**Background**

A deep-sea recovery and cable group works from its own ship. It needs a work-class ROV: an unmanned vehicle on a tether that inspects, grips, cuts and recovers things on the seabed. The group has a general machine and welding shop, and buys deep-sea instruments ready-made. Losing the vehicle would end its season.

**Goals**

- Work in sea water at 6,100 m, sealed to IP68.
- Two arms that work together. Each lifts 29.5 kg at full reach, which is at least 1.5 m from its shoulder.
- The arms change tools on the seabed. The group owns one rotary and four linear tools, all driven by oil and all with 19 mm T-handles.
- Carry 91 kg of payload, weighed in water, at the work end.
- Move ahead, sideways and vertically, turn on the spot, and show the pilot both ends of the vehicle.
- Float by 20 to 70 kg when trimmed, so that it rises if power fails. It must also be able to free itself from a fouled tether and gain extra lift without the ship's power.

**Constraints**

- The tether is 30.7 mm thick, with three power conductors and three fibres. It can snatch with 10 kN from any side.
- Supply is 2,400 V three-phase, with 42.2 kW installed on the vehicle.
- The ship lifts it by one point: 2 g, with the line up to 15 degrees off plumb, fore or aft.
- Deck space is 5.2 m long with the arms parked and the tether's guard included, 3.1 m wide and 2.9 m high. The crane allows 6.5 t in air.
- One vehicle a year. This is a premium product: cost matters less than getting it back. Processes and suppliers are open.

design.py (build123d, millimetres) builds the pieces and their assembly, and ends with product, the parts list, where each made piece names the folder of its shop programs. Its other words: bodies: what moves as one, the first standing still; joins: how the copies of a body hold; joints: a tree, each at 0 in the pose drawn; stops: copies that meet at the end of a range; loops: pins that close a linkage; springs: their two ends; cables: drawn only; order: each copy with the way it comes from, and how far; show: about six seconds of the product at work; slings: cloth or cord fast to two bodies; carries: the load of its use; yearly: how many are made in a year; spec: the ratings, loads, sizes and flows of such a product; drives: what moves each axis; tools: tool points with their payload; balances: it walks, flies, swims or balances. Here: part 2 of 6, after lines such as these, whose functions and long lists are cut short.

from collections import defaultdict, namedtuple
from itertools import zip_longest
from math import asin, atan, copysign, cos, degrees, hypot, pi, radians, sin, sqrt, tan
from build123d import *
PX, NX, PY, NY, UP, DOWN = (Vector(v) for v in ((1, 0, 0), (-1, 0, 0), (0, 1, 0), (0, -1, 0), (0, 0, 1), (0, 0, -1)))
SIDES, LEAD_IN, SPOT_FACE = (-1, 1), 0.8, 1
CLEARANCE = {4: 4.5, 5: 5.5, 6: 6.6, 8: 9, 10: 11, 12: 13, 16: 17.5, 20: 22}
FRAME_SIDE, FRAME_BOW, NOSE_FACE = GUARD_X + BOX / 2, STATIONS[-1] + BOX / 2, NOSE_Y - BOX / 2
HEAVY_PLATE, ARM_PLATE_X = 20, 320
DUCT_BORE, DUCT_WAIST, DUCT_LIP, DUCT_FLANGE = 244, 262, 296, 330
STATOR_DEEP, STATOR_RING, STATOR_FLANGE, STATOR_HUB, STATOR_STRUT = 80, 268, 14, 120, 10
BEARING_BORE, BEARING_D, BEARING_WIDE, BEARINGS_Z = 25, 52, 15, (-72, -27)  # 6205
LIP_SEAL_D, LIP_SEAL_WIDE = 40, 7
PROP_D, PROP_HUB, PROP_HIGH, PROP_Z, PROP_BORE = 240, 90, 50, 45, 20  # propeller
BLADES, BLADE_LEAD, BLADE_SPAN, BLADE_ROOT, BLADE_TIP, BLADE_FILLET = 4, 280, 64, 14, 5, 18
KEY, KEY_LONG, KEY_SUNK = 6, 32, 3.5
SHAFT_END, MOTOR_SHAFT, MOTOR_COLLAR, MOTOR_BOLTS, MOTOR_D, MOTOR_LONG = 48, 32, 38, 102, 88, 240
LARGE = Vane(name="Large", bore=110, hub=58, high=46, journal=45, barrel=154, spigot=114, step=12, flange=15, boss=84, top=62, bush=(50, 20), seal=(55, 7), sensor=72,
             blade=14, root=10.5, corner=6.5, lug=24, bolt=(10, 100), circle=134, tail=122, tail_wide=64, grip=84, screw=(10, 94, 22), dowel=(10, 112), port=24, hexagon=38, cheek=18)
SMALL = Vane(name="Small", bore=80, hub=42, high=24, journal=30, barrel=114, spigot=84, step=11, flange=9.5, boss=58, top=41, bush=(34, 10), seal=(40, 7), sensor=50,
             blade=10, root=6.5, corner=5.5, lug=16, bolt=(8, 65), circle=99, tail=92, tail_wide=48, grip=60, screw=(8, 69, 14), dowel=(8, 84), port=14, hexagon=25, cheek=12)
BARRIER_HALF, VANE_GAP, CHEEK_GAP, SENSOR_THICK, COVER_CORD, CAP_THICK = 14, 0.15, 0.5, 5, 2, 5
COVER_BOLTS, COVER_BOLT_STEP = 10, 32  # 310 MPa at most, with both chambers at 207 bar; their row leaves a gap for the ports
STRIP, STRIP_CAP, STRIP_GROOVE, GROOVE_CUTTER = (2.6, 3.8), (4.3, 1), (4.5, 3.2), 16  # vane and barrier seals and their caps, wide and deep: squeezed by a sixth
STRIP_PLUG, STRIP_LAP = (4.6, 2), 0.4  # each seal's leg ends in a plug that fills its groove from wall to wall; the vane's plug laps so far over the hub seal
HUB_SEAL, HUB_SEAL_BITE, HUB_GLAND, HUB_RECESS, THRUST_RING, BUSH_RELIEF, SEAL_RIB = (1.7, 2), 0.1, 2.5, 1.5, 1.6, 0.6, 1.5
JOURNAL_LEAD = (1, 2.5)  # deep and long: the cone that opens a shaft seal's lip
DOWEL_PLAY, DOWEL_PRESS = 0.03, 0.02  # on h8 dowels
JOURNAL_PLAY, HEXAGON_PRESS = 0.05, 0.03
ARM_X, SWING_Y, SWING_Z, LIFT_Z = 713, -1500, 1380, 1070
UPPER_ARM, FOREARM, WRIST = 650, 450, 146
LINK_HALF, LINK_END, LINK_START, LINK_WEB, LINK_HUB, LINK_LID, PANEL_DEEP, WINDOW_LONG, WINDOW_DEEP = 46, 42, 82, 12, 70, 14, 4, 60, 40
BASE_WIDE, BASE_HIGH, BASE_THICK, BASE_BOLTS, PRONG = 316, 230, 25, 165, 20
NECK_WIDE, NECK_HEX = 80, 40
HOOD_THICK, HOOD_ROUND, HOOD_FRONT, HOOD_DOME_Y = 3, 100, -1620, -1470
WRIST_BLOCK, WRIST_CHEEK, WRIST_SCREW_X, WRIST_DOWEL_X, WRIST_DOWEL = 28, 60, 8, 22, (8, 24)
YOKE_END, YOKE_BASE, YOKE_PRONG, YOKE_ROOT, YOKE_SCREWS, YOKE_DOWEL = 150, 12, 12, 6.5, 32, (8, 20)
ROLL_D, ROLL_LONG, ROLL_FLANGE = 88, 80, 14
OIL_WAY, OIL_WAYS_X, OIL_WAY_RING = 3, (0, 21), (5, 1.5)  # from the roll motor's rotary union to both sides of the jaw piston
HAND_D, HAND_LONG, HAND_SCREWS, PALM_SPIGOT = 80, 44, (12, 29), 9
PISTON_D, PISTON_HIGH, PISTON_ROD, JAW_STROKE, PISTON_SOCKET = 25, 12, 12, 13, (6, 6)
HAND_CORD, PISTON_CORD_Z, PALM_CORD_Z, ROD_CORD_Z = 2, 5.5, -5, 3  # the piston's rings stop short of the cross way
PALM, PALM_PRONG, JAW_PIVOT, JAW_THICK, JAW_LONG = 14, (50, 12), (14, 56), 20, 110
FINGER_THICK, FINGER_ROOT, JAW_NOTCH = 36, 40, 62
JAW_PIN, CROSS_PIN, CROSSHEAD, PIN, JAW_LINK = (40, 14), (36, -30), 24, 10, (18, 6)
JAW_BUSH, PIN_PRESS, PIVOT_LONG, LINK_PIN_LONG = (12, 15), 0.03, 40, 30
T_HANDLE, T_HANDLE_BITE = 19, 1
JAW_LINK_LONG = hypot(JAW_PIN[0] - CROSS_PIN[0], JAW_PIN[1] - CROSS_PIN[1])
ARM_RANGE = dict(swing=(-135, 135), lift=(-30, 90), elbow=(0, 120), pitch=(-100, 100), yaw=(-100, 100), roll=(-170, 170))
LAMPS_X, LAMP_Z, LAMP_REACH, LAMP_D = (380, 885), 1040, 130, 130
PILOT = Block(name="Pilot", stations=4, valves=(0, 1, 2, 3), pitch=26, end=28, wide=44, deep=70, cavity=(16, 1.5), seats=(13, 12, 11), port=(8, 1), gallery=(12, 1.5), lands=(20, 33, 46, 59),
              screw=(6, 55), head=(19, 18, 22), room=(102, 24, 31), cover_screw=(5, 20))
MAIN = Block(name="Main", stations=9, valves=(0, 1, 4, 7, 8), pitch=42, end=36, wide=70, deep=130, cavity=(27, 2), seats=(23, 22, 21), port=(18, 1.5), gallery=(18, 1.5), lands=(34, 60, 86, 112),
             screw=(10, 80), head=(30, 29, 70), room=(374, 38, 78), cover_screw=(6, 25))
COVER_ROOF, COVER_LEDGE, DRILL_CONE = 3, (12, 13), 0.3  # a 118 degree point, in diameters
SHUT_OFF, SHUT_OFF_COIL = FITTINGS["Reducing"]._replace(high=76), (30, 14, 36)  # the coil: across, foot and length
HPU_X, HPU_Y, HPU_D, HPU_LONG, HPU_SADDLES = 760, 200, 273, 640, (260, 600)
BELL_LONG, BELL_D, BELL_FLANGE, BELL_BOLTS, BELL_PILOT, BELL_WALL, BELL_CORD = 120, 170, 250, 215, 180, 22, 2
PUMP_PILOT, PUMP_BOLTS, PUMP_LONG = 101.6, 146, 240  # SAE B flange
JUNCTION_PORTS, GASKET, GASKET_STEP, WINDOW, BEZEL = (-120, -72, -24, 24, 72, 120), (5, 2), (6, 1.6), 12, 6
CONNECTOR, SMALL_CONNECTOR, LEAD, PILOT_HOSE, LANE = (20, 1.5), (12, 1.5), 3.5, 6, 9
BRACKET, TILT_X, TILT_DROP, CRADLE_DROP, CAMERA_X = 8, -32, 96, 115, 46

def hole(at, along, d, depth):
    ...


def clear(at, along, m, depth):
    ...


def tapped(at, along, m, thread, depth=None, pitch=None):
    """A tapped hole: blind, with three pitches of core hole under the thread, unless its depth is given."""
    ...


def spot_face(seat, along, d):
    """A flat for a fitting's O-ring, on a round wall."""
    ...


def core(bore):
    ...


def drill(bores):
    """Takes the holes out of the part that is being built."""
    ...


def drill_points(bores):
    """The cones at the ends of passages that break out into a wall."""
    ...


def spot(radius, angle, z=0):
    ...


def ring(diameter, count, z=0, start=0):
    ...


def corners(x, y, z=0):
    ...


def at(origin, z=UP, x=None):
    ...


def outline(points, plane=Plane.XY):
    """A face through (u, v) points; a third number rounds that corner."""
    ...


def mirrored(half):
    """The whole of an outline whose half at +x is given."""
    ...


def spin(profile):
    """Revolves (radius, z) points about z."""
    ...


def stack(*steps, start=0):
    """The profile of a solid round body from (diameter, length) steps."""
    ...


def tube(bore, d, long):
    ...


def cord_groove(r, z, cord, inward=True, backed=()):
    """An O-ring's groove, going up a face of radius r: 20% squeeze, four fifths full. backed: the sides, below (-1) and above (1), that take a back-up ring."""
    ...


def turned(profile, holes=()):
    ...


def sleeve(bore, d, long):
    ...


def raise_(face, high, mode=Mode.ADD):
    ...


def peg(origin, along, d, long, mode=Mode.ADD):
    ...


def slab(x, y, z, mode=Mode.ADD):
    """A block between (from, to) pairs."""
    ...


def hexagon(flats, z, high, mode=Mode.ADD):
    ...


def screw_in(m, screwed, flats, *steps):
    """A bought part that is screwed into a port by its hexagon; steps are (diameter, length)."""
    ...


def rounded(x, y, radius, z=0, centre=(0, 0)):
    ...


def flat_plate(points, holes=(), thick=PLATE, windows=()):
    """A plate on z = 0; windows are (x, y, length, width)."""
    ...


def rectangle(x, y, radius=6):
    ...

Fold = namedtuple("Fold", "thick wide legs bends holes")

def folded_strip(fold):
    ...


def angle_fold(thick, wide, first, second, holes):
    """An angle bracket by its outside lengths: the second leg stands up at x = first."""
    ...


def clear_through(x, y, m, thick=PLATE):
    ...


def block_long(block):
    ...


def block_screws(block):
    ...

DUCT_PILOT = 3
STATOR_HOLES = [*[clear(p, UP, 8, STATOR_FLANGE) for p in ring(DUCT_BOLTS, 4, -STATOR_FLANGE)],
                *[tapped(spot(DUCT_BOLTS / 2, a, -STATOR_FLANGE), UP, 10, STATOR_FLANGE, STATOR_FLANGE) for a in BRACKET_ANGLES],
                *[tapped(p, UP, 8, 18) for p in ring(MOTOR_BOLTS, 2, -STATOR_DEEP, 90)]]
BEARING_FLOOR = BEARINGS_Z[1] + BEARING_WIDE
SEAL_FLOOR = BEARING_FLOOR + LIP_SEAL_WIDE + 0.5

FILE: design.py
STATOR_PROFILE = [(BEARING_D / 2 + 0.5, -STATOR_DEEP), (STATOR_RING / 2, -STATOR_DEEP), (STATOR_RING / 2, -STATOR_FLANGE), (DUCT_FLANGE / 2, -STATOR_FLANGE), (DUCT_FLANGE / 2, 0), (DUCT_WAIST / 2, 0), (DUCT_WAIST / 2, -DUCT_PILOT),
                  (BEARING_BORE / 2 + 1.5, -DUCT_PILOT), (BEARING_BORE / 2 + 1.5, SEAL_FLOOR), (LIP_SEAL_D / 2, SEAL_FLOOR), (LIP_SEAL_D / 2, BEARING_FLOOR + 0.9), (LIP_SEAL_D / 2 + 0.5, BEARING_FLOOR),
                  (BEARING_D / 2, BEARING_FLOOR), (BEARING_D / 2, 0.9 - STATOR_DEEP)]
SPACER_PROFILE = tube(BEARING_D - 7, BEARING_D - 0.1, BEARINGS_Z[1] - BEARINGS_Z[0] - BEARING_WIDE)


def make_stator():
    """Inlet ring, four struts and the bearing pod, in one."""
    with BuildPart() as stator:
        spin(STATOR_PROFILE)
        with BuildSketch() as ways:
            Circle(DUCT_BORE / 2)
            Circle(STATOR_HUB / 2, mode=Mode.SUBTRACT)
            for turn in (45, 135):
                Rectangle(DUCT_FLANGE, STATOR_STRUT, rotation=turn, mode=Mode.SUBTRACT)
            fillet([v for v in ways.vertices() if abs(abs(v.X) - abs(v.Y)) < STATOR_STRUT], 12)
        extrude(amount=-STATOR_DEEP, mode=Mode.SUBTRACT)
        drill(STATOR_HOLES)
    return stator.part


def make_bearing_spacer():
    return turned(SPACER_PROFILE)


SHAFT_FOOT, PROP_FOOT, PROP_HEAD = BEARINGS_Z[0] - SHAFT_END, PROP_Z - PROP_HIGH / 2, PROP_Z + PROP_HIGH / 2
SHAFT_SEAT, SHAFT_COLLAR = BEARING_BORE + 0.01, (BEARINGS_Z[0] + BEARING_WIDE, BEARINGS_Z[1])  # k5, ground for the bearings and the seal's lip
KEYS_Z = (SHAFT_FOOT + KEY_LONG / 2 + 3, PROP_Z)  # motor and propeller


def shaft_profile(seat=SHAFT_SEAT):
    return [(0, SHAFT_FOOT), (PROP_BORE / 2 - 1, SHAFT_FOOT), (PROP_BORE / 2 - 0.02, SHAFT_FOOT + 1), (PROP_BORE / 2 - 0.02, BEARINGS_Z[0] - 5), (SHAFT_SEAT / 2, BEARINGS_Z[0]),
            *[(seat / 2, z) for z in (BEARINGS_Z[0] + 0.2, SHAFT_COLLAR[0])],
            *[(15.5, z) for z in SHAFT_COLLAR], *[(seat / 2, z) for z in (SHAFT_COLLAR[1], PROP_FOOT - 2.3)], (SHAFT_SEAT / 2, PROP_FOOT - 2), (BEARING_BORE / 2 - 0.7, PROP_FOOT),
            (PROP_BORE / 2 - 0.02, PROP_FOOT), (PROP_BORE / 2 - 0.02, PROP_HEAD - 4.5), (PROP_BORE / 2 - 0.5, PROP_HEAD - 4), (6.3, PROP_HEAD - 4), (6.3, PROP_HEAD + 1),
            (8, PROP_HEAD + 1), (8, PROP_HEAD + 24.5), (6.5, PROP_HEAD + 26), (0, PROP_HEAD + 26)]


def make_propeller_shaft():
    with BuildPart() as shaft:
        spin(shaft_profile())
        with BuildSketch(*[Plane((PROP_BORE / 2 - KEY_SUNK, 0, z), x_dir=UP, z_dir=PX) for z in KEYS_Z]):
            SlotOverall(KEY_LONG, KEY)
        extrude(amount=KEY, mode=Mode.SUBTRACT)
    return shaft.part


BLADE_KNEE = PROP_HUB / 2 + BLADE_FILLET - 0.1


def blade_face(r):
    """Half the blade's height along the axis at radius r: a root fillet, then a straight taper."""
    if r < BLADE_KNEE:
        return BLADE_ROOT / 2 + BLADE_FILLET - sqrt(BLADE_FILLET ** 2 - (BLADE_KNEE - r) ** 2)
    return BLADE_ROOT / 2 + (BLADE_TIP - BLADE_ROOT) / 2 * (r - BLADE_KNEE) / (PROP_D / 2 - BLADE_KNEE)


def blade_gaps():
    """The round-ended wedges between the blades."""
    half = 180 / BLADES - BLADE_SPAN / 2
    radius = (PROP_HUB / 2 - 1) * sin(radians(half)) / (1 - sin(radians(half)))
    return [outline([(0, 0, radius), *[tuple(spot(PROP_D, 360 * (k + 0.5) / BLADES + s * half))[:2] for s in SIDES]], Plane.XY.offset(-PROP_HIGH / 2)) for k in range(BLADES)]


def make_propeller():
    hub, knee, tip = PROP_HUB / 2 - 0.09, BLADE_KNEE, PROP_D / 2 + 3
    with BuildPart(mode=Mode.PRIVATE) as blade:
        with BuildLine() as section:
            for s in SIDES:
                ThreePointArc(*[(r, 0, s * blade_face(r)) for r in (hub, hub + 5, knee)])
                Line(*[(r, 0, s * blade_face(r)) for r in (knee, tip)])
            for r in (hub, tip):
                Line(*[(r, 0, s * blade_face(r)) for s in SIDES])
        sweep(Face(section.wire()), Edge.make_helix(BLADE_LEAD, BLADE_LEAD / BLADES, knee), is_frenet=True)
    with BuildPart() as propeller:
        Cylinder(PROP_HUB / 2, PROP_HIGH + 80, rotation=(0, 0, 180 / BLADES))
        with Locations([Pos(0, 0, -BLADE_LEAD / BLADES / 2) * Rot(0, 0, 360 * (k - 0.5) / BLADES) for k in range(BLADES)]):
            add(blade.part)
        Cylinder(PROP_D / 2, PROP_HIGH, rotation=(0, 0, 180 / BLADES), mode=Mode.INTERSECT)
        for gap in blade_gaps():
            raise_(gap, PROP_HIGH, Mode.SUBTRACT)
        Cylinder(PROP_BORE / 2, PROP_HIGH, mode=Mode.SUBTRACT)
        slab((0, PROP_BORE / 2 + KEY - KEY_SUNK + 0.3), (-KEY / 2, KEY / 2), (-PROP_HIGH, PROP_HIGH), Mode.SUBTRACT)
    return propeller.part


MOTOR_FLANGE, MOTOR_PILOT, PILOT_CORD_Z = 14, BEARINGS_Z[0] + STATOR_DEEP - 0.2, 4  # the outer rings float by 0.2
MOTOR_PORTS = [(Vector(MOTOR_D / 2 + 30, s * 22, 45 - MOTOR_LONG), PX) for s in SIDES]
MOTOR_PLUG, MOTOR_DRAIN = (Vector(0, 0, -MOTOR_LONG - 40), DOWN), (Vector(MOTOR_D / 2 + 20, 0, 95 - MOTOR_LONG), PX)


def make_thruster_motor():
    """Axial piston motor with a tachometer; z = 0 is its flange's face. Its pilot holds the lower bearing, and its case oil fills the bearing pod."""
    pilot = BEARING_D / 2 - 0.05
    with BuildPart() as motor:
        spin([(0, -MOTOR_LONG - 40), (11, -MOTOR_LONG - 40), (11, -MOTOR_LONG - 12), (28, -MOTOR_LONG - 12), (28, -MOTOR_LONG), (MOTOR_D / 2, -MOTOR_LONG, 10), (MOTOR_D / 2, -70), (35, -50), (35, -MOTOR_FLANGE),
              (STATOR_HUB / 2, -MOTOR_FLANGE), (STATOR_HUB / 2, 0), (pilot, 0), *cord_groove(pilot, PILOT_CORD_Z, 2), (pilot, MOTOR_PILOT), (22.5, MOTOR_PILOT), (22.5, -6),
              *[(d / 2 + 0.05, z) for d, zs in ((MOTOR_SHAFT, (-6, -37.9)), (MOTOR_COLLAR, (-37.9, -46))) for z in zs], (0, -46)])
        slab((0, MOTOR_D / 2 + 6), (-38, 38), (20 - MOTOR_LONG, 70 - MOTOR_LONG))
        for (port, way), d in zip((*MOTOR_PORTS, MOTOR_DRAIN), (24, 24, 14)):
            peg(port, -way, d, 26)
        drill([clear(p, DOWN, 8, MOTOR_FLANGE) for p in ring(MOTOR_BOLTS, 2, 0, 90)])
    return motor.part


def make_thruster_motor_shaft():
    """Hollow and keyed: the propeller's shaft goes into it."""
    with BuildPart() as shaft:
        spin(stack((MOTOR_COLLAR, 7.9), (MOTOR_SHAFT, 38), start=-45.9))
        floor = SHAFT_FOOT + STATOR_DEEP - 2
        peg((0, 0, floor), UP, PROP_BORE, -floor, Mode.SUBTRACT)
        slab((0, PROP_BORE / 2 + KEY - KEY_SUNK + 0.3), (-KEY / 2, KEY / 2), (floor, 0), Mode.SUBTRACT)
    return shaft.part


# ==== Arm: vane actuators

def half_high(vane):
    return vane.high / 2 + vane.step


def cheek_z(vane):
    return vane.top + CHEEK_GAP


def tail_screws(vane):
    """Where screws enter the tail's two sides, and their direction."""
    _, y, z = vane.screw
    return [(Vector(s * vane.tail_wide / 2, y, k * z), NX * s) for s in SIDES for k in SIDES]


def tail_dowels(vane, half, fit=DOWEL_PLAY):
    """Two dowels slide right through the tail, and carry the joint's tilting moment into its fork."""
    return [hole((half, vane.dowel[1], k * vane.screw[2]), NX, vane.dowel[0] + fit, 2 * half) for k in SIDES]


def tail_ports(vane):
    return [Vector(s * vane.port, vane.tail, 0) for s in SIDES]


def cover_bolts(vane, z):
    return [spot(vane.circle / 2, COVER_BOLT_STEP * (k - (COVER_BOLTS - 1) / 2) - 90, z) for k in range(COVER_BOLTS)]


def oil_passages(vane):
    port_end = sqrt((vane.bore / 2 - vane.corner) ** 2 - vane.port ** 2) - 3
    return [tapped(p, NY, 8, 10, round(vane.tail - port_end), 1) for p in tail_ports(vane)]


def housing_holes(vane):
    return [*[clear(p, DOWN, vane.bolt[0], 2 * half_high(vane)) for p in cover_bolts(vane, half_high(vane))], *tail_dowels(vane, vane.tail_wide / 2),
            *[tapped(p, way, vane.screw[0], 1.9 * vane.screw[0]) for p, way in tail_screws(vane)], *oil_passages(vane)]


def travel(axis):
    return ARM_RANGE[axis][1] - ARM_RANGE[axis][0]


def clocking(axis):
    """The link's angle when the vane stands midway between its stops."""
    return sum(ARM_RANGE[axis]) / 2


def stop_lug(vane, axis, side):
    """Its land meets the vane's flank, between the root's fillet and a relief for the tip; the oil passes between lug and hub."""
    flank, relief = vane.blade / 2, vane.blade / 2 + vane.corner + 0.5
    foot = sqrt((vane.hub / 2 + vane.root) ** 2 - (flank + vane.root) ** 2) + VANE_GAP
    head = sqrt((vane.bore / 2 - vane.corner) ** 2 - flank ** 2) - vane.corner - 0.5
    points = [(foot, flank), (head, flank), (head, relief), (vane.bore / 2, relief), (vane.bore / 2, flank + vane.lug), (foot, flank + vane.lug)]
    return [tuple(Vector(side * v, -u).rotate(Axis.Z, side * travel(axis) / 2))[:2] for u, v in points][::side]


def housing_body(vane, axis):
    """The barrier stands on the tail's side, with an oil passage to each of its flanks; two lugs end the joint's travel."""
    with BuildPart() as housing:
        with BuildSketch() as body:
            Circle(vane.barrel / 2)
            Rectangle(vane.tail_wide, vane.tail, align=(Align.CENTER, Align.MIN))
            fillet([v for v in body.vertices() if 1 < v.Y < vane.tail - 1], vane.root)
            fillet(body.vertices().group_by(Axis.Y)[-1], 2)
        extrude(amount=half_high(vane), both=True)
        with BuildSketch():
            Circle(vane.bore / 2)
            Polygon((0, 0), *[tuple(spot(vane.bore, 90 + s * BARRIER_HALF))[:2] for s in SIDES], align=None, mode=Mode.SUBTRACT)
            Circle(vane.hub / 2 + VANE_GAP)
            for s in SIDES:
                Polygon(*stop_lug(vane, axis, s), align=None, mode=Mode.SUBTRACT)
            offset(amount=-vane.corner)  # in and out again, which rounds every corner for the cutter
            offset(amount=vane.corner)
        extrude(amount=vane.high, both=True, mode=Mode.SUBTRACT)
        for way in (UP, DOWN):
            peg(way * vane.high / 2, way, vane.spigot, vane.step, Mode.SUBTRACT)
        chamfer([e for e in housing.edges().filter_by(GeomType.CIRCLE) if abs(e.radius - vane.spigot / 2) < 0.01 and abs(e.center().Z) > vane.high / 2 + 1], LEAD_IN)
        drill(housing_holes(vane))
        drill_points(oil_passages(vane))
    return housing.part


def barrier_groove(vane):
    """The two ends of the seal's groove in each face of the barrier."""
    return (0, vane.hub / 2 - STRIP_GROOVE[0], 0), (0, (vane.spigot - STRIP_GROOVE[0]) / 2 - 0.2, 0)


def vane_housing(vane, axis):
    """With the groove for the seal round the barrier's tip and faces."""
    with BuildPart() as housing:
        add(housing_body(vane, axis))
        slab((-STRIP_GROOVE[0] / 2, STRIP_GROOVE[0] / 2), (0, vane.hub / 2 + STRIP_GROOVE[1]), (-vane.high, vane.high), Mode.SUBTRACT)
        for z in (-vane.high / 2, vane.high / 2):
            extrude(swept_by(barrier_groove(vane), STRIP_GROOVE[0], Plane.XY.offset(z)), STRIP_GROOVE[1], both=True, mode=Mode.SUBTRACT)
    return housing.part


def seal_z(vane):
    """The shaft seal's lips, behind the rib that the bush bears on."""
    return vane.high / 2 + HUB_RECESS + BUSH_RELIEF + vane.bush[1] + SEAL_RIB


def cord_z(vane):
    return vane.high / 2 + vane.step / 2 + 0.3


def cover_profile(vane):
    foot, pilot, land, rim = vane.high / 2, vane.spigot / 2 - 0.03, vane.journal / 2 + 0.2, half_high(vane) + vane.flange
    hub, bush, cup, floor, recess = vane.hub / 2, vane.bush[0] / 2, vane.seal[0] / 2, seal_z(vane) + vane.seal[1], vane.top - SENSOR_THICK
    return [(hub, foot), (pilot - 0.5, foot), (pilot, foot + 0.9), *cord_groove(pilot, cord_z(vane), COVER_CORD, backed=[1]), (pilot, half_high(vane)), (vane.barrel / 2, half_high(vane)),
            (vane.barrel / 2, rim - 1), (vane.barrel / 2 - 1, rim), (vane.boss / 2, rim), (vane.boss / 2, vane.top - 1), (vane.boss / 2 - 1, vane.top), (vane.sensor / 2, vane.top), (vane.sensor / 2, recess),
            (land, recess), (land, floor), (cup, floor), (cup, seal_z(vane)), (land, seal_z(vane)), (land, seal_z(vane) - SEAL_RIB), (bush, seal_z(vane) - SEAL_RIB),
            (bush, foot + HUB_RECESS + 0.5), (bush + 0.2, foot + HUB_RECESS), (hub, foot + HUB_RECESS)]


def sensor_lead(vane):
    return Vector(0, vane.boss / 2, vane.top - 3.5)


def cover_holes(vane):
    """Plain and tapped holes take turns, so that one cover serves both sides."""
    bolts, m = cover_bolts(vane, half_high(vane) + vane.flange), vane.bolt[0]
    return [*[clear(p, DOWN, m, vane.flange) for p in bolts[::2]], *[tapped(p, DOWN, m, vane.flange, vane.flange) for p in bolts[1::2]],
            hole(sensor_lead(vane), NY, 4, (vane.boss - vane.sensor) / 2 + 1)]


def vane_cover(vane):
    """Its spigot is bedded on the housing's ledge with anaerobic sealant, so that no oil creeps round the bore."""
    with BuildPart() as cover:
        spin(cover_profile(vane))
        drill(cover_holes(vane))
    return cover.part


Rotor = namedtuple("Rotor", "vane below above")  # lengths of the hexagons
LARGE_ROTOR, SWING_ROTOR, SMALL_ROTOR = Rotor(LARGE, LARGE.cheek - 0.2, LARGE.cheek - 0.2), Rotor(LARGE, NECK_HEX - 0.2, 0), Rotor(SMALL, SMALL.cheek - 0.2, SMALL.cheek - 0.2)


def rotor_holes(rotor):
    m = rotor.vane.screw[0]
    return [tapped(way * (cheek_z(rotor.vane) + long), -way, m, 2.2 * m) for way, long in ((DOWN, rotor.below), (UP, rotor.above)) if long]


def rotor_neck(vane):
    """The diameter over the hexagons' corners: a shaft seal's lip passes it untouched."""
    return vane.journal - JOURNAL_PLAY - 2 * JOURNAL_LEAD[0]


def rotor_blank(rotor):
    vane = rotor.vane
    shoulder, r, neck, seat = vane.high / 2 - VANE_GAP, (vane.journal - JOURNAL_PLAY) / 2, rotor_neck(vane) / 2, cheek_z(vane)

    def half(long):
        stub = [(neck, seat + long - 1.5), (vane.hexagon / 2 - 0.3, seat + long)] if long else []
        return [(vane.bore / 2 - VANE_GAP, shoulder), (r, shoulder), (r, seat - JOURNAL_LEAD[1]), (neck, seat), *stub, (0, seat + long)]

    return [*[(u, -z) for u, z in half(rotor.below)[::-1]], *half(rotor.above)]


def groove_path(vane):
    """(y, z) of the disc cutter's middle, as it goes round the vane's sides and tip. It leaves the hub's shoulder at its rim, so the hub seal runs on an unbroken land."""
    stand = GROOVE_CUTTER / 2 - STRIP_GROOVE[1]
    run_out = sqrt((GROOVE_CUTTER / 2) ** 2 - (stand + VANE_GAP) ** 2)
    root, tip, side = STRIP_LAP - vane.hub / 2 - run_out, -vane.bore / 2 - stand, vane.high / 2 + stand
    return [(root, side), (tip, side), (tip, -side), (root, -side)]


def swept_by(path, wide, plane):
    with BuildSketch(plane) as swept:
        for a, b in zip(path, path[1:]):
            SlotCenterPoint((Vector(a) + Vector(b)) / 2, a, wide)
    return swept.sketch


def vane_rotor(rotor):
    """Shaft and vane in one; the vane points to -y. Its hexagons are drawn tight into the link, and clock the vane to it."""
    vane = rotor.vane
    with BuildPart() as shaft:
        spin(rotor_blank(rotor))
        with BuildSketch() as swept:
            Circle(vane.bore)
            Circle(vane.hub / 2, mode=Mode.SUBTRACT)
            Rectangle(vane.blade, 2 * vane.bore, align=(Align.CENTER, Align.MAX), mode=Mode.SUBTRACT)
            fillet([v for v in swept.vertices() if -vane.hub < v.Y < -1], vane.root)
        extrude(amount=vane.high, both=True, mode=Mode.SUBTRACT)
        for way, long in ((DOWN, rotor.below), (UP, rotor.above)):
            if long:
                with BuildSketch(Plane(way * cheek_z(vane), x_dir=PX, z_dir=way)):
                    Circle(vane.journal)
                    RegularPolygon((vane.hexagon + HEXAGON_PRESS) / 2, 6, major_radius=False, mode=Mode.SUBTRACT)
                extrude(amount=long, mode=Mode.SUBTRACT)
        extrude(swept_by(groove_path(vane), GROOVE_CUTTER, Plane.YZ), STRIP_GROOVE[0] / 2, both=True, mode=Mode.SUBTRACT)
        drill(rotor_holes(rotor))
    return shaft.part


STRIP_BITE = (STRIP[1] - STRIP_GROOVE[1]) / 2  # into each of the two faces that squeeze it


def u_seal(y, side):
    """A rubber U under a PTFE cap, drawn in (y, z) of its actuator. y: its open end and its back."""
    with BuildPart() as seal:
        for wide, deep in (STRIP, STRIP_CAP):
            with BuildSketch():
                add(outline(rectangle(y[::-1], (-side, side), 0)))
                add(outline(rectangle((y[1] + deep, y[0]), (deep - side, side - deep), 0)), mode=Mode.SUBTRACT)
            extrude(amount=wide / 2, both=True)
    return seal.part


def vane_seal(vane):
    """It presses on the bore and on both covers; its plugs fill the groove's run-outs and press on the hub seals."""
    side, (root, centre) = vane.high / 2 + STRIP_BITE, groove_path(vane)[0]
    with BuildPart() as seal:
        add(u_seal((root, -vane.bore / 2 - STRIP_BITE), side))
        with BuildSketch():
            for s in SIDES:
                SlotCenterPoint((root - STRIP_PLUG[1], s * centre), (root, s * centre), GROOVE_CUTTER + 2 * STRIP_BITE)
            add(outline(rectangle((root - STRIP_PLUG[1], STRIP_LAP - vane.hub / 2), (-side, side), 0)), mode=Mode.INTERSECT)
        extrude(amount=STRIP_PLUG[0] / 2, both=True)
    return seal.part


def barrier_seal(vane):
    """It presses on the hub, the hub seals and both covers; its plugs fill the groove's round ends."""
    side, end = vane.high / 2 + STRIP_BITE, barrier_groove(vane)[1][1]
    with BuildPart() as seal:
        add(u_seal((end, vane.hub / 2 - STRIP_BITE), side))
        for s in SIDES:
            extrude(swept_by([(end - STRIP_PLUG[1], 0), (end, 0)], STRIP_PLUG[0], Plane((0, s * side, 0), x_dir=PX, z_dir=NY * s)), STRIP[1])
    return seal.part


def hub_seal(vane):
    """A ring between the cover and the hub's shoulder, squeezed by a sixth. It is tight against the wall of its recess, so that no oil passes round its back."""
    d = vane.hub + 2 * HUB_SEAL_BITE
    return sleeve(d - 2 * HUB_SEAL[0], d, HUB_SEAL[1])


def thrust_ring(vane):
    """It lies on the floor of the cover's recess, inside the hub seal and clear of the bush. It is ground to suit, for 0.05 of end float a side: the vane's sides never touch."""
    return sleeve(vane.journal + 0.5, vane.hub - 2 * HUB_GLAND, THRUST_RING)


def cap_profile(vane):
    r, bore = vane.hexagon / 2 + 6, CLEARANCE[vane.screw[0]] / 2
    return [(bore, 0), (r, 0), (r, CAP_THICK - 1.5), (r - 1.5, CAP_THICK), (bore, CAP_THICK)]


def make_swing_housing():
    return vane_housing(LARGE, "swing")


def make_large_housing():
    """Lift and elbow have the same travel."""
    return vane_housing(LARGE, "lift")


def make_small_housing():
    """Pitch and yaw have the same travel."""
    return vane_housing(SMALL, "pitch")


def make_large_cover():
    return vane_cover(LARGE)


def make_small_cover():
    return vane_cover(SMALL)


def make_large_rotor():
    return vane_rotor(LARGE_ROTOR)


def make_swing_rotor():
    return vane_rotor(SWING_ROTOR)


def make_small_rotor():
    return vane_rotor(SMALL_ROTOR)


def make_large_thrust_ring():
    return thrust_ring(LARGE)


def make_small_thrust_ring():
    return thrust_ring(SMALL)


def make_large_cap():
    return turned(cap_profile(LARGE))


def make_small_cap():
    return turned(cap_profile(SMALL))


# ==== Arm: base and links, each drawn about the axis of its joint

def prong_holes(vane, thick):
    """A dowel slides in through the prong at +x and is tight only in the other, from where a drift drives it out."""
    half = vane.tail_wide / 2 + 0.05 + thick
    return [*[clear(p - way * (thick + 0.05), way, vane.screw[0], thick) for p, way in tail_screws(vane)],
            *tail_dowels(vane, half, -DOWEL_PRESS), *[h._replace(depth=thick) for h in tail_dowels(vane, half)]]


def dowel_holes(bores):
    return [b for b in bores if 0.01 < abs(b.d - round(b.d)) < 0.04]


BASE_BACK = NOSE_FACE - HEAVY_PLATE - SWING_Y
BASE_FACE, BASE_SLOT = BASE_BACK - BASE_THICK, LARGE.tail_wide / 2 + 0.05
BASE_BLOCKS = [at((s * (LARGE.tail_wide / 2 + PRONG + 1 + PILOT.deep), BASE_FACE, 0), NY, DOWN * s) for s in SIDES]
HOOD_SCREWS = [(Vector(s * BASE_WIDE / 2, BASE_BACK - 13, k * 45), NX * s) for s in SIDES for k in SIDES]
BASE_HOLES = [*[clear((p.X, BASE_FACE, p.Y), PY, 12, BASE_THICK) for p in corners(BASE_BOLTS, BASE_BOLTS)], *prong_holes(LARGE, PRONG),
              *[tapped((place * Pos(p)).position, PY, 6, 14) for place in BASE_BLOCKS for p in block_screws(PILOT)], *[tapped(p, way, 6, 12) for p, way in HOOD_SCREWS]]


def make_arm_base():
    with BuildPart() as base:
        slab((-BASE_WIDE / 2, BASE_WIDE / 2), (BASE_FACE, BASE_BACK), (-BASE_HIGH / 2, BASE_HIGH / 2))
        for s in SIDES:
            slab((s * BASE_SLOT, s * (BASE_SLOT + PRONG)), (LARGE.grip, BASE_FACE), (-half_high(LARGE), half_high(LARGE)))
        drill(BASE_HOLES)
    return base.part


HOOD_WIDE, HOOD_LONG = BASE_WIDE + 2 * HOOD_THICK, BASE_BACK - 1 - (HOOD_FRONT - SWING_Y)
HOOD_SIDE = HOOD_LONG - HOOD_ROUND - HOOD_THICK
HOOD = Fold(HOOD_THICK, BASE_HIGH, (HOOD_SIDE, HOOD_WIDE - 2 * (HOOD_ROUND + HOOD_THICK), HOOD_SIDE), ((90, HOOD_ROUND),) * 2,
            [clear((BASE_BACK - 1 - p.Y, p.Z, HOOD_WIDE / 2 + p.X - way.X * HOOD_THICK), UP * way.X, 6, HOOD_THICK) for p, way in HOOD_SCREWS])


def make_shoulder_hood():
    return folded_strip(HOOD)


def make_hood_roof():
    return flat_plate(mirrored([(HOOD_WIDE / 2, BASE_BACK - 1), (HOOD_WIDE / 2, HOOD_FRONT - SWING_Y, HOOD_ROUND + HOOD_THICK)]), [clear_through(0, HOOD_DOME_Y - SWING_Y, 16, HOOD_THICK)], HOOD_THICK)


def yoke(vane, prong, floor, end, wide):
    """A fork that takes an actuator's tail between its prongs."""
    slot = vane.tail_wide / 2 + 0.05
    raise_(outline(mirrored([(slot + prong, end, 8), (slot + prong, vane.grip, 5), (slot, vane.grip, 1), (slot, floor, YOKE_ROOT)]), Plane.XY.offset(-wide / 2)), wide)


NECK_END = SWING_Z - cheek_z(LARGE) - LIFT_Z
NECK_HOLES = prong_holes(LARGE, PRONG)


def make_shoulder_neck():
    with BuildPart() as neck:
        yoke(LARGE, PRONG, NECK_END - NECK_HEX, NECK_END, NECK_WIDE)
        with BuildSketch(Plane((0, NECK_END, 0), x_dir=UP, z_dir=NY)):
            RegularPolygon(LARGE.hexagon / 2, 6, major_radius=False)
        extrude(amount=NECK_HEX, mode=Mode.SUBTRACT)
        drill(NECK_HOLES)
    return neck.part


Link = namedtuple("Link", "axis long next end_half screws_y")
UPPER_LINK, FORE_LINK = Link("lift", UPPER_ARM, LARGE, LINK_HALF, (-195, -400)), Link("elbow", FOREARM, SMALL, 38, (-205,))
LINK_TOP, LINK_HUB_TOP, LINK_SCREW_X = cheek_z(LARGE) + LINK_WEB, cheek_z(LARGE) + LARGE.cheek, (LINK_HALF + BASE_SLOT) / 2


def link_windows(link):
    """The middles of the two hose windows."""
    return -LINK_START - 34 - WINDOW_LONG / 2, link.next.tail + 40 + WINDOW_LONG / 2 - link.long


def link_holes(link):
    """Plain holes on one side and tapped ones on the other, so that one shell serves as both halves."""
    side = link.end_half - link.next.tail_wide / 2 - 0.05
    return [*[h._replace(at=h.at - PY * link.long) for h in prong_holes(link.next, side) if h.at.Z > 0],
            *[clear((LINK_SCREW_X, y, 0), UP, 6, LINK_TOP) for y in link.screws_y], *[tapped((-LINK_SCREW_X, y, 0), UP, 6, 20) for y in link.screws_y]]


def link_shell(link):
    """Half of a hollow link: a cheek on the rotor above, a socket for the next actuator's tail below."""
    lower, tail, end = link.next, link.next.tail - link.long, link.next.grip - link.long
    taper = [(LINK_HALF, tail + 38), (link.end_half, tail - 2)] if link.end_half < LINK_HALF else []
    with BuildPart() as shell:
        with BuildSketch():
            Polygon(*mirrored([(LINK_END, 0), (LINK_END, -100), (LINK_HALF, -170), *taper, (link.end_half, end)])[::-1], align=None)
            Circle(LINK_END)
        extrude(amount=LINK_TOP)
        peg((0, 0, 0), UP, LINK_HUB, LINK_HUB_TOP)
        with BuildSketch():
            RegularPolygon(LARGE.hexagon / 2, 6, major_radius=False, rotation=clocking(link.axis))
        extrude(amount=LINK_HUB_TOP, mode=Mode.SUBTRACT)
        across = (-2 * LINK_HALF, 2 * LINK_HALF)
        slab(across, (-LINK_START, LINK_START), (0, cheek_z(LARGE)), Mode.SUBTRACT)
        raise_(outline(mirrored([(BASE_SLOT, 0), (BASE_SLOT, tail, 10.5)])), cheek_z(LARGE), Mode.SUBTRACT)
        slab((-lower.tail_wide / 2 - 0.05, lower.tail_wide / 2 + 0.05), (end, tail + 20), (0, half_high(lower) + 0.05), Mode.SUBTRACT)
        for y in link_windows(link):
            slab(across, (y - WINDOW_LONG / 2, y + WINDOW_LONG / 2), (0, WINDOW_DEEP), Mode.SUBTRACT)
        slab(across, (end, tail - 10), (half_high(lower) + LINK_LID, LINK_TOP), Mode.SUBTRACT)
        raise_(rounded(48, -LINK_START - tail - 20, 20, LINK_TOP - PANEL_DEEP, (0, (tail - LINK_START) / 2)), PANEL_DEEP, Mode.SUBTRACT)
        drill(link_holes(link))
    return shell.part


def make_upper_arm_shell():
    return link_shell(UPPER_LINK)


def make_forearm_shell():
    return link_shell(FORE_LINK)


WRIST_CHEEK_SCREWS = [clear_through(s * WRIST_SCREW_X, -WRIST / 2, 8, SMALL.cheek) for s in SIDES]
WRIST_CHEEK_DOWELS = [hole((s * WRIST_DOWEL_X, -WRIST / 2, SMALL.cheek), DOWN, WRIST_DOWEL[0] + 0.02, SMALL.cheek) for s in SIDES]
WRIST_CHEEK_HOLES = [*WRIST_CHEEK_SCREWS, *WRIST_CHEEK_DOWELS]


def wrist_seats(x):
    """A pair of places on each of the wrist block's four sides, and the way in."""
    return [(Vector(cheek_z(SMALL), s * x, WRIST_BLOCK / 2).rotate(Axis.Z, a), NX.rotate(Axis.Z, a)) for a in (0, 90, 180, 270) for s in SIDES]


WRIST_BLOCK_HOLES = [*[tapped(p, way, 8, 15) for p, way in wrist_seats(WRIST_SCREW_X)], *[hole(p, way, WRIST_DOWEL[0] - PIN_PRESS, WRIST_DOWEL[1] / 2 + 1) for p, way in wrist_seats(WRIST_DOWEL_X)]]


def make_wrist_cheek():
    with BuildPart() as cheek:
        with BuildSketch():
            Rectangle(WRIST_CHEEK, (WRIST + WRIST_BLOCK) / 2, align=(Align.CENTER, Align.MAX))
            Circle(WRIST_CHEEK / 2)
            RegularPolygon(SMALL.hexagon / 2, 6, major_radius=False, mode=Mode.SUBTRACT)
        extrude(amount=SMALL.cheek)
        drill(WRIST_CHEEK_HOLES)
    return cheek.part


def make_wrist_block():
    with BuildPart() as block:
        raise_(rounded(2 * cheek_z(SMALL), 2 * cheek_z(SMALL), 8), WRIST_BLOCK)
        peg((0, 0, 0), UP, 40, WRIST_BLOCK, Mode.SUBTRACT)
        drill(WRIST_BLOCK_HOLES)
    return block.part


YOKE_DOWEL_HOLES = [hole((s * YOKE_SCREWS / 2, YOKE_END, 0), NY, YOKE_DOWEL[0] - PIN_PRESS, YOKE_BASE + 1) for s in SIDES]
YOKE_HOLES = [*prong_holes(SMALL, YOKE_PRONG), *[clear((0, YOKE_END, s * YOKE_SCREWS / 2), NY, 8, YOKE_BASE) for s in SIDES], *YOKE_DOWEL_HOLES]


def make_roll_yoke():
    with BuildPart() as fork:
        yoke(SMALL, YOKE_PRONG, YOKE_END - YOKE_BASE, YOKE_END, 50)
        drill(YOKE_HOLES)
    return fork.part


# ==== Arm: hand, along z

HAND_BOLTS = corners(2 * HAND_SCREWS[0], 2 * HAND_SCREWS[1])

ROLL_MOTOR_HOLES = [*[tapped(p, UP, 8, 15) for p in ring(YOKE_SCREWS, 2, start=90)], *[hole(p, UP, YOKE_DOWEL[0] + 0.03, 11) for p in ring(YOKE_SCREWS, 2)]]
ROLL_FACE, OIL_WAY_RECESS = ROLL_LONG + ROLL_FLANGE, 0.8 * OIL_WAY_RING[1]
ROLL_FLANGE_HOLES = [*[tapped(p + UP * ROLL_FACE, DOWN, 6, ROLL_FLANGE - 0.5, ROLL_FLANGE - 0.5) for p in HAND_BOLTS],
                     *[hole((x, 0, ROLL_FACE), DOWN, d, deep) for x in OIL_WAYS_X for d, deep in ((OIL_WAY_RING[0] + 2 * OIL_WAY_RING[1], OIL_WAY_RECESS), (OIL_WAY, 8))]]
ROLL_PORTS = {**{f"roll {line}": (Vector(x, -ROLL_D / 2 - 10, 20), NY) for line, x in (("A", -13), ("B", 13), ("sensor", 0))},
              **{f"jaw {line}": (Vector(x, -ROLL_D / 2 - 10, 58), NY) for line, x in (("A", 7), ("B", 20))}}


def make_roll_motor():
    with BuildPart() as motor:
        spin([(0, 0), (ROLL_D / 2, 0, 5), (ROLL_D / 2, 34), (ROLL_D / 2 - 3, 34), (ROLL_D / 2 - 3, 46), (ROLL_D / 2, 46), (ROLL_D / 2, ROLL_LONG, 4), (15.03, ROLL_LONG), (15.03, 25), (0, 25)])
        for port, way in ROLL_PORTS.values():
            peg(port, -way, 11, 22)
        drill(ROLL_MOTOR_HOLES)
    return motor.part


def make_roll_flange():
    return turned(stack((30, ROLL_LONG + 0.5 - 25.1), (HAND_D, ROLL_FLANGE - 0.5), start=25.1), ROLL_FLANGE_HOLES)


BORE_FLOOR = HAND_LONG - PALM_SPIGOT - PISTON_HIGH - JAW_STROKE
CROSS_WAY = Vector(HAND_D / 2 - SPOT_FACE, 0, HAND_LONG - PALM_SPIGOT - OIL_WAY / 2)  # plugged; it feeds the rod's side
HAND_BARREL_PROFILE = [(0, 0), (HAND_D / 2 - 1, 0), (HAND_D / 2, 1), (HAND_D / 2, HAND_LONG - 1), (HAND_D / 2 - 1, HAND_LONG), (PISTON_D / 2 + 0.5, HAND_LONG), (PISTON_D / 2, HAND_LONG - 1.2), (PISTON_D / 2, BORE_FLOOR), (0, BORE_FLOOR)]
HAND_BARREL_HOLES = [*[clear(p, UP, 6, HAND_LONG) for p in HAND_BOLTS], *[hole((x, 0, 0), UP, OIL_WAY, deep) for x, deep in zip(OIL_WAYS_X, (BORE_FLOOR, CROSS_WAY.Z + 2))],
                     spot_face(CROSS_WAY, NX, 14), tapped(CROSS_WAY, NX, 8, 10, pitch=1), hole(CROSS_WAY, NX, OIL_WAY, CROSS_WAY.X - PISTON_D / 2 + 1)]


def make_hand_barrel():
    return turned(HAND_BARREL_PROFILE, HAND_BARREL_HOLES)


PIVOT_Z = PALM + JAW_PIVOT[1]
ROD_SHOULDER = PISTON_HIGH + PALM_SPIGOT + PIVOT_Z + CROSS_PIN[1] - CROSSHEAD / 2
PISTON_R, ROD_R = PISTON_D / 2 - 0.03, PISTON_ROD / 2 - 0.025
PISTON_PROFILE = [(0, 0), (PISTON_R - 0.5, 0), (PISTON_R, 0.5), *cord_groove(PISTON_R, PISTON_CORD_Z, HAND_CORD, backed=SIDES), (PISTON_R, PISTON_HIGH - 0.5), (PISTON_R - 0.5, PISTON_HIGH), (ROD_R, PISTON_HIGH),
                  (ROD_R, ROD_SHOULDER - 0.5), (ROD_R - 0.3, ROD_SHOULDER), (3.9, ROD_SHOULDER), (3.9, ROD_SHOULDER + 3.2), (5, ROD_SHOULDER + 3.2), (5, ROD_SHOULDER + 19), (4, ROD_SHOULDER + 20), (0, ROD_SHOULDER + 20)]


def make_jaw_piston():
    """A key in its crown screws it into the crosshead."""
    with BuildPart() as piston:
        spin(PISTON_PROFILE)
        hexagon(PISTON_SOCKET[0], 0, PISTON_SOCKET[1], Mode.SUBTRACT)
    return piston.part


PALM_TOP, PALM_SLOT = PIVOT_Z + 13, JAW_THICK / 2 + 0.1
PALM_BLANK = [(PISTON_ROD / 2, -PALM_SPIGOT), (PISTON_R - 0.5, -PALM_SPIGOT), (PISTON_R, 0.9 - PALM_SPIGOT), *cord_groove(PISTON_R, PALM_CORD_Z, HAND_CORD, backed=[1]), (PISTON_R, 0), (HAND_D / 2 - 1, 0), (HAND_D / 2, 1),
              (HAND_D / 2, PALM_TOP), (PISTON_ROD / 2, PALM_TOP), *cord_groove(PISTON_ROD / 2, ROD_CORD_Z, HAND_CORD, False, [1])[::-1]]
PALM_HOLES = [*[clear(p + UP * PALM, DOWN, 6, PALM) for p in HAND_BOLTS], *[hole((s * JAW_PIVOT[0], -PALM_SLOT - PALM_PRONG[1], PIVOT_Z), PY, PIN - PIN_PRESS, 2 * (PALM_SLOT + PALM_PRONG[1])) for s in SIDES]]


def make_palm():
    """The jaw cylinder's gland, with two prongs for the jaws' pivots."""
    with BuildPart() as palm:
        spin(PALM_BLANK)
        peg((0, 0, PALM), UP, 2 * HAND_D, PALM_TOP, Mode.SUBTRACT)
        for s in SIDES:
            raise_(rounded(*PALM_PRONG, 2, PALM, (0, s * (PALM_SLOT + PALM_PRONG[1] / 2))), PALM_TOP - PALM)
        drill(PALM_HOLES)
    return palm.part


def pin_hole(x, y, thick=JAW_THICK, d=JAW_BUSH[0]):
    return hole((x, y, thick), DOWN, d, thick)


JAW_HOLES = [pin_hole(0, 0), pin_hole(JAW_PIN[0] - JAW_PIVOT[0], JAW_PIN[1])]
CROSSHEAD_HOLES = [*[pin_hole(s * CROSS_PIN[0], 0) for s in SIDES], tapped((0, -CROSSHEAD / 2, JAW_THICK / 2), PY, 10, CROSSHEAD, CROSSHEAD)]
JAW_LINK_HOLES = [pin_hole(x, 0, JAW_LINK[1], PIN - PIN_PRESS) for x in (0, JAW_LINK_LONG)]


JAW_FACE, HANDLE_X, FINGER_PROUD = 0.1 - JAW_PIVOT[0], -JAW_PIVOT[0] - T_HANDLE_BITE, (FINGER_THICK - JAW_THICK) / 2


def jaw_body():
    with BuildPart() as jaw:
        raise_(outline([(-12, -12, 11), (12, -12, 10), (38, 2, 10), (37, 26, 10), (20, 45, 30), (16, 88, 40), (3, JAW_LONG, 5), (JAW_FACE, JAW_LONG, 1), (JAW_FACE, 44), (-9, 32, 14), (-12, 15, 14)],
                       Plane.XY.offset(-FINGER_PROUD)), FINGER_THICK)
        for z in (-FINGER_PROUD, JAW_THICK):
            slab((-JAW_LONG, JAW_LONG), (-JAW_LONG, FINGER_ROOT), (z, z + FINGER_PROUD), Mode.SUBTRACT)
        peg((HANDLE_X, JAW_NOTCH, -FINGER_PROUD), UP, T_HANDLE, FINGER_THICK, Mode.SUBTRACT)
        drill(JAW_HOLES)
    return jaw.part


def make_jaw():
    """A notch takes a T-handle's bar, and a groove from there to the tip takes its stem."""
    with BuildPart() as jaw:
        add(jaw_body())
        peg((HANDLE_X, JAW_NOTCH, JAW_THICK / 2), PY, T_HANDLE, JAW_LONG, Mode.SUBTRACT)
    return jaw.part


def make_crosshead():
    with BuildPart() as crosshead:
        with BuildSketch():
            SlotCenterToCenter(2 * CROSS_PIN[0], CROSSHEAD)
        extrude(amount=JAW_THICK)
        drill(CROSSHEAD_HOLES)
    return crosshead.part


def make_jaw_link():
    with BuildPart() as link:
        with BuildSketch():
            SlotCenterPoint((JAW_LINK_LONG / 2, 0), (0, 0), JAW_LINK[0])
        extrude(amount=JAW_LINK[1])
        drill(JAW_LINK_HOLES)
    return link.part


LAMP_BRACKET = angle_fold(BRACKET, 40, LAMP_REACH + 20, 130, [clear_through(20, 0, 12, BRACKET), *[clear((LAMP_REACH + 20, 0, z), NX, 8, BRACKET) for z in (88, 112)]])


def make_lamp_bracket():
    return folded_strip(LAMP_BRACKET)


# ==== Hydraulics

def station_x(block, k):
    return (k - (block.stations - 1) / 2) * block.pitch


def block_ports(block, k):
    """A and B of a valve; at a station without one, taps on supply and return."""
    return [Vector(station_x(block, k), -land, block.wide) for land in (block.lands[1::2] if k in block.valves else block.lands[::2])]


def gallery_ports(block, side):
    return [Vector(side * block_long(block) / 2, -land, block.wide / 2) for land in block.lands[::2]]


def cavity_mouths(block):
    return [tapped((station_x(block, k), 0, block.wide / 2), NY, block.cavity[0], 0.75 * block.cavity[0], pitch=block.cavity[1]) for k in block.valves]


def cavity_steps(block):
    """Bore, drill and depth of the thread's core and of the three reamed seats. Each step ends just past a port, so no ring is pushed over a port's edge."""
    bored, way = core(cavity_mouths(block)[0]), block.port[0] - block.port[1]
    sizes = [(bored, bored), *[(d, d - (0.2 if d <= 13 else 0.5)) for d in block.seats]]
    return [(d, pilot, land + way / 2 + 0.5) for (d, pilot), land in zip(sizes, block.lands)]


def cavity_profile(block):
    """The drills' points are the rings' lead-ins"""
    mouth, steps = cavity_mouths(block)[0], cavity_steps(block)
    points = [(0, 0), (mouth.d / 2, 0), (mouth.d / 2, mouth.thread), (core(mouth) / 2, mouth.thread)]
    for (d, pilot, deep), then in zip(steps, (*block.seats, 0)):
        spare = 0.5 * (pilot < d)  # the reamer stops so far short of the point
        points += [(d / 2, deep), *[(pilot / 2, deep + more) for more in (0, spare) if spare], (then / 2, deep + spare + DRILL_CONE * (pilot - then))]
    return points


def galleries(block):
    """Drilled from both ends: the two halves meet, or end in the middle cavity."""
    return [hole(p, NX * s, block.port[0] - block.port[1], block_long(block) / 2 + (-6 if block.stations % 2 else 4)) for s in SIDES for p in gallery_ports(block, s)]


def cover_screws(block):
    return ring(block_long(block) - COVER_LEDGE[0], 2)


def block_holes(block):
    (m, pitch), (end, end_pitch), (screw, long) = block.port, block.gallery, block.cover_screw
    return [*[tapped(p, DOWN, m, m * 0.5 + 6, block.wide / 2 + (0 if k in block.valves else 0.75 * m), pitch) for k in range(block.stations) for p in block_ports(block, k)],
            *[tapped(p, NX * s, end, end * 0.5 + 6, pitch=end_pitch) for s in SIDES for p in gallery_ports(block, s)],
            *[tapped(p + UP * block.wide / 2, NY, screw, long - COVER_LEDGE[1] + 1.5) for p in cover_screws(block)],
            *[clear(p + UP * block.wide, DOWN, block.screw[0], block.wide) for p in block_screws(block)]]


def block_body(block):
    with BuildPart() as body:
        raise_(rounded(block_long(block), block.deep, 3, centre=(0, -block.deep / 2)), block.wide)
    return body.part


def valve_block(block):
    """Supply and return run through from end to end and cross each valve's cavity."""
    cavity = turned(cavity_profile(block))
    ways = [at(b.at, b.along) * turned([(0, 0), (b.d / 2, 0), (b.d / 2, b.depth), (0, b.depth + DRILL_CONE * b.d)]) for b in galleries(block)]
    with BuildPart() as manifold:
        add(block_body(block))
        drill(block_holes(block))
        for cutter in (*ways, *[at(mouth.at, NY) * cavity for mouth in cavity_mouths(block)]):
            add(cutter, mode=Mode.SUBTRACT)
    return manifold.part


def make_pilot_block():
    return valve_block(PILOT)


def make_main_block():
    return valve_block(MAIN)


def servo_valve(block):
    """Its cartridge is necked at each port, and carries an O-ring between back-up rings on each land. A deep socket passes over its coil."""
    (flats, coil, long), d, lands = block.head, block.cavity[0], block.lands
    neck, half = 0.3 * block.seats[-1], (lands[1] - lands[0] - block.port[0] + block.port[1]) / 2 - 0.9
    collars = [(seat / 2 - gap, -(a + b) / 2 - 0.75 + k * half) for seat, a, b in list(zip(block.seats, lands, lands[1:]))[::-1]
               for gap, k in ((seat / 2 - neck, -1), (0.1, -1), (0.1, -0.5), (0, -0.5), (0, 0.5), (0.1, 0.5), (0.1, 1), (seat / 2 - neck, 1))]
    with BuildPart() as valve:
        spin([(0, -lands[-1]), (neck, -lands[-1]), *collars, (neck, -0.6 * d), *stack((d, 0.6 * d), (coil, 0.9 * long), (coil / 3, 0.1 * long), start=-0.6 * d)[1:]])
        hexagon(flats, 0, long / 4)
    return valve.part


def make_pilot_valve():
    return servo_valve(PILOT)


def make_main_valve():
    return servo_valve(MAIN)


def cover_mouth(block, z, wider=0):
    return rounded(*[size + 2 * wider for size in block.room[:2]], (10.5 if block is MAIN else 5.5) + wider, z)


def cover_seats(block):
    """For the connector and the bladder, in the wall that faces as the block's ports do."""
    return [Vector(x, -block.wide / 2, 0.58 * block.room[2]) for x in ((-1.5 * block.pitch, 1.5 * block.pitch) if block is MAIN else (0, 1.5 * block.pitch))]


def valve_cover_holes(block):
    (m, pitch), wall = CONNECTOR if block is MAIN else SMALL_CONNECTOR, (block.wide - block.room[1]) / 2
    return [*[clear(p + UP * COVER_LEDGE[1], DOWN, block.cover_screw[0], COVER_LEDGE[1]) for p in cover_screws(block)], *[tapped(p, PY, m, wall, wall, pitch) for p in cover_seats(block)]]


def valve_cover(block):
    """It keeps the coils and their leads in oil at the sea's pressure; z = 0 lies on the block."""
    with BuildPart() as cover:
        raise_(rounded(block_long(block), block.wide, 3), block.room[2] + COVER_ROOF)
        for s in SIDES:
            slab((s * (block_long(block) / 2 - COVER_LEDGE[0]), s * block_long(block)), (-block.wide, block.wide), (COVER_LEDGE[1], 2 * block.room[2]), Mode.SUBTRACT)
        raise_(cover_mouth(block, 0), block.room[2], Mode.SUBTRACT)
        raise_(cover_mouth(block, 0, GASKET_STEP[0]), GASKET_STEP[1], Mode.SUBTRACT)
        drill(valve_cover_holes(block))
    return cover.part


def gasket(mouth):
    """mouth gives the opening that it lies round, so much wider."""
    with BuildPart() as piece:
        raise_(mouth(GASKET_STEP[0] - 0.3), GASKET[1])
        raise_(mouth(GASKET_STEP[0] - 0.3 - GASKET[0]), GASKET[1], Mode.SUBTRACT)
    return piece.part


def make_pilot_cover():
    return valve_cover(PILOT)


def make_main_cover():
    return valve_cover(MAIN)


def make_pilot_gasket():
    return gasket(lambda wider: cover_mouth(PILOT, 0, wider))


def make_main_gasket():
    return gasket(lambda wider: cover_mouth(MAIN, 0, wider))


def hose_end(end):
    with BuildPart() as piece:
        add(screw_in(end.m, end.screwed, end.flats, (min(end.flats - 1.5, end.hose + 5), end.high)))
        peg((0, 0, -end.screwed), UP, end.bore, end.screwed + end.high, Mode.SUBTRACT)
        peg((0, 0, end.high / 2), UP, end.hose + 0.2, end.high, Mode.SUBTRACT)
    return piece.part


def make_shut_off_valve():
    """Drawn open; its hose leaves in line."""
    d, foot, long = SHUT_OFF_COIL
    with BuildPart() as valve:
        add(hose_end(SHUT_OFF))
        spin([(r, foot + z) for r, z in tube(SHUT_OFF.hose + 2, d, long)])
    return valve.part


def make_port_plug():
    return screw_in(8, 8, 11)


def make_gallery_plug():
    return screw_in(12, 10, 17)


def make_fill_coupling():
    return screw_in(12, 10, 19, (16, 14), (22, 30))


def make_relief_valve():
    return screw_in(12, 10, 17, (15, 24))


HPU_MOTOR_HOLES = [tapped(p, DOWN, 12, 22) for p in ring(BELL_BOLTS, 4, 0, 45)]
HPU_PLUG, HPU_EARTH = (Vector(0, 70, -HPU_LONG - 50), DOWN), (Vector(0, -70, -HPU_LONG - 20), DOWN)


def make_pump_motor():
    """z = 0 is the flange's face."""
    r = HPU_D / 2
    with BuildPart() as motor:
        spin([(0, -HPU_LONG), (r, -HPU_LONG, 20), (r, -470), (r + 6, -470), (r + 6, -450), (r, -450), (r, -190), (r + 6, -190), (r + 6, -170), (r, -170), (r, -40), (r + 12, -40), (r + 12, 0),
              (BELL_PILOT / 2 - 0.03, 0), (BELL_PILOT / 2 - 0.03, 4), (25.05, 4), (25.05, -60), (0, -60)])
        peg(HPU_PLUG[0], UP, 44, 52)
        peg(HPU_EARTH[0], UP, 13, 22)
        drill(HPU_MOTOR_HOLES)
    return motor.part


def make_pump_motor_shaft():
    with BuildPart() as shaft:
        spin(stack((50, 67.9), (42, 46), start=-59.9))
        slab((0, 24), (-6, 6), (12, 52))
    return shaft.part


BELL_REBATE = (1.3 * BELL_CORD, 0.8 * BELL_CORD)  # an O-ring lies round each pilot
BELL_PROFILE = [(BELL_PILOT / 2 + BELL_REBATE[0], 0), (BELL_FLANGE / 2, 0), (BELL_FLANGE / 2, 16), (BELL_D / 2, 16, 5), (BELL_D / 2, BELL_LONG - 2), (BELL_D / 2 - 2, BELL_LONG),
                *[(PUMP_PILOT / 2 + BELL_REBATE[0], BELL_LONG - z) for z in (0, BELL_REBATE[1])], (PUMP_PILOT / 2, BELL_LONG - BELL_REBATE[1]), (PUMP_PILOT / 2, BELL_LONG - 20),
                (BELL_D / 2 - BELL_WALL, BELL_LONG - 20), (BELL_D / 2 - BELL_WALL, 5), (BELL_PILOT / 2, 5), (BELL_PILOT / 2, BELL_REBATE[1]), (BELL_PILOT / 2 + BELL_REBATE[0], BELL_REBATE[1])]
BELL_FILL, BELL_BLADDER = (Vector(0, s * (BELL_D / 2 - SPOT_FACE), BELL_LONG / 2) for s in SIDES)
BELL_HOLES = [*[clear(p, DOWN, 12, 16) for p in ring(BELL_BOLTS, 4, 16, 45)], *[tapped(p, DOWN, 12, 24) for p in ring(PUMP_BOLTS, 2, BELL_LONG)],
              spot_face(BELL_FILL, PY, 14), tapped(BELL_FILL, PY, 8, 10, BELL_WALL, 1), spot_face(BELL_BLADDER, NY, 32), tapped(BELL_BLADDER, NY, CONNECTOR[0], 17, BELL_WALL, CONNECTOR[1])]


def make_bell_housing():
    """It is filled with oil, which keeps the sea from both shafts and their seals."""
    return turned(BELL_PROFILE, BELL_HOLES)


def make_coupling():
    with BuildPart() as coupling:
        spin([(21.02, 0), (40, 0), (40, 30), (47, 30), (47, 60), (40, 60), (40, 90), (11.13, 90), (11.13, 50), (21.02, 50)])
        slab((0, 24.3), (-6.02, 6.02), (0, 50), Mode.SUBTRACT)
        slab((0, 14.2), (-3.2, 3.2), (50, 90), Mode.SUBTRACT)
    return coupling.part


PUMP_PORTS = [(Vector(x, 125, 190), PY) for x in (-35, 35)]  # pressure, suction
PUMP_MAKE_UP = (Vector(0, 0, PUMP_LONG + 30), UP)
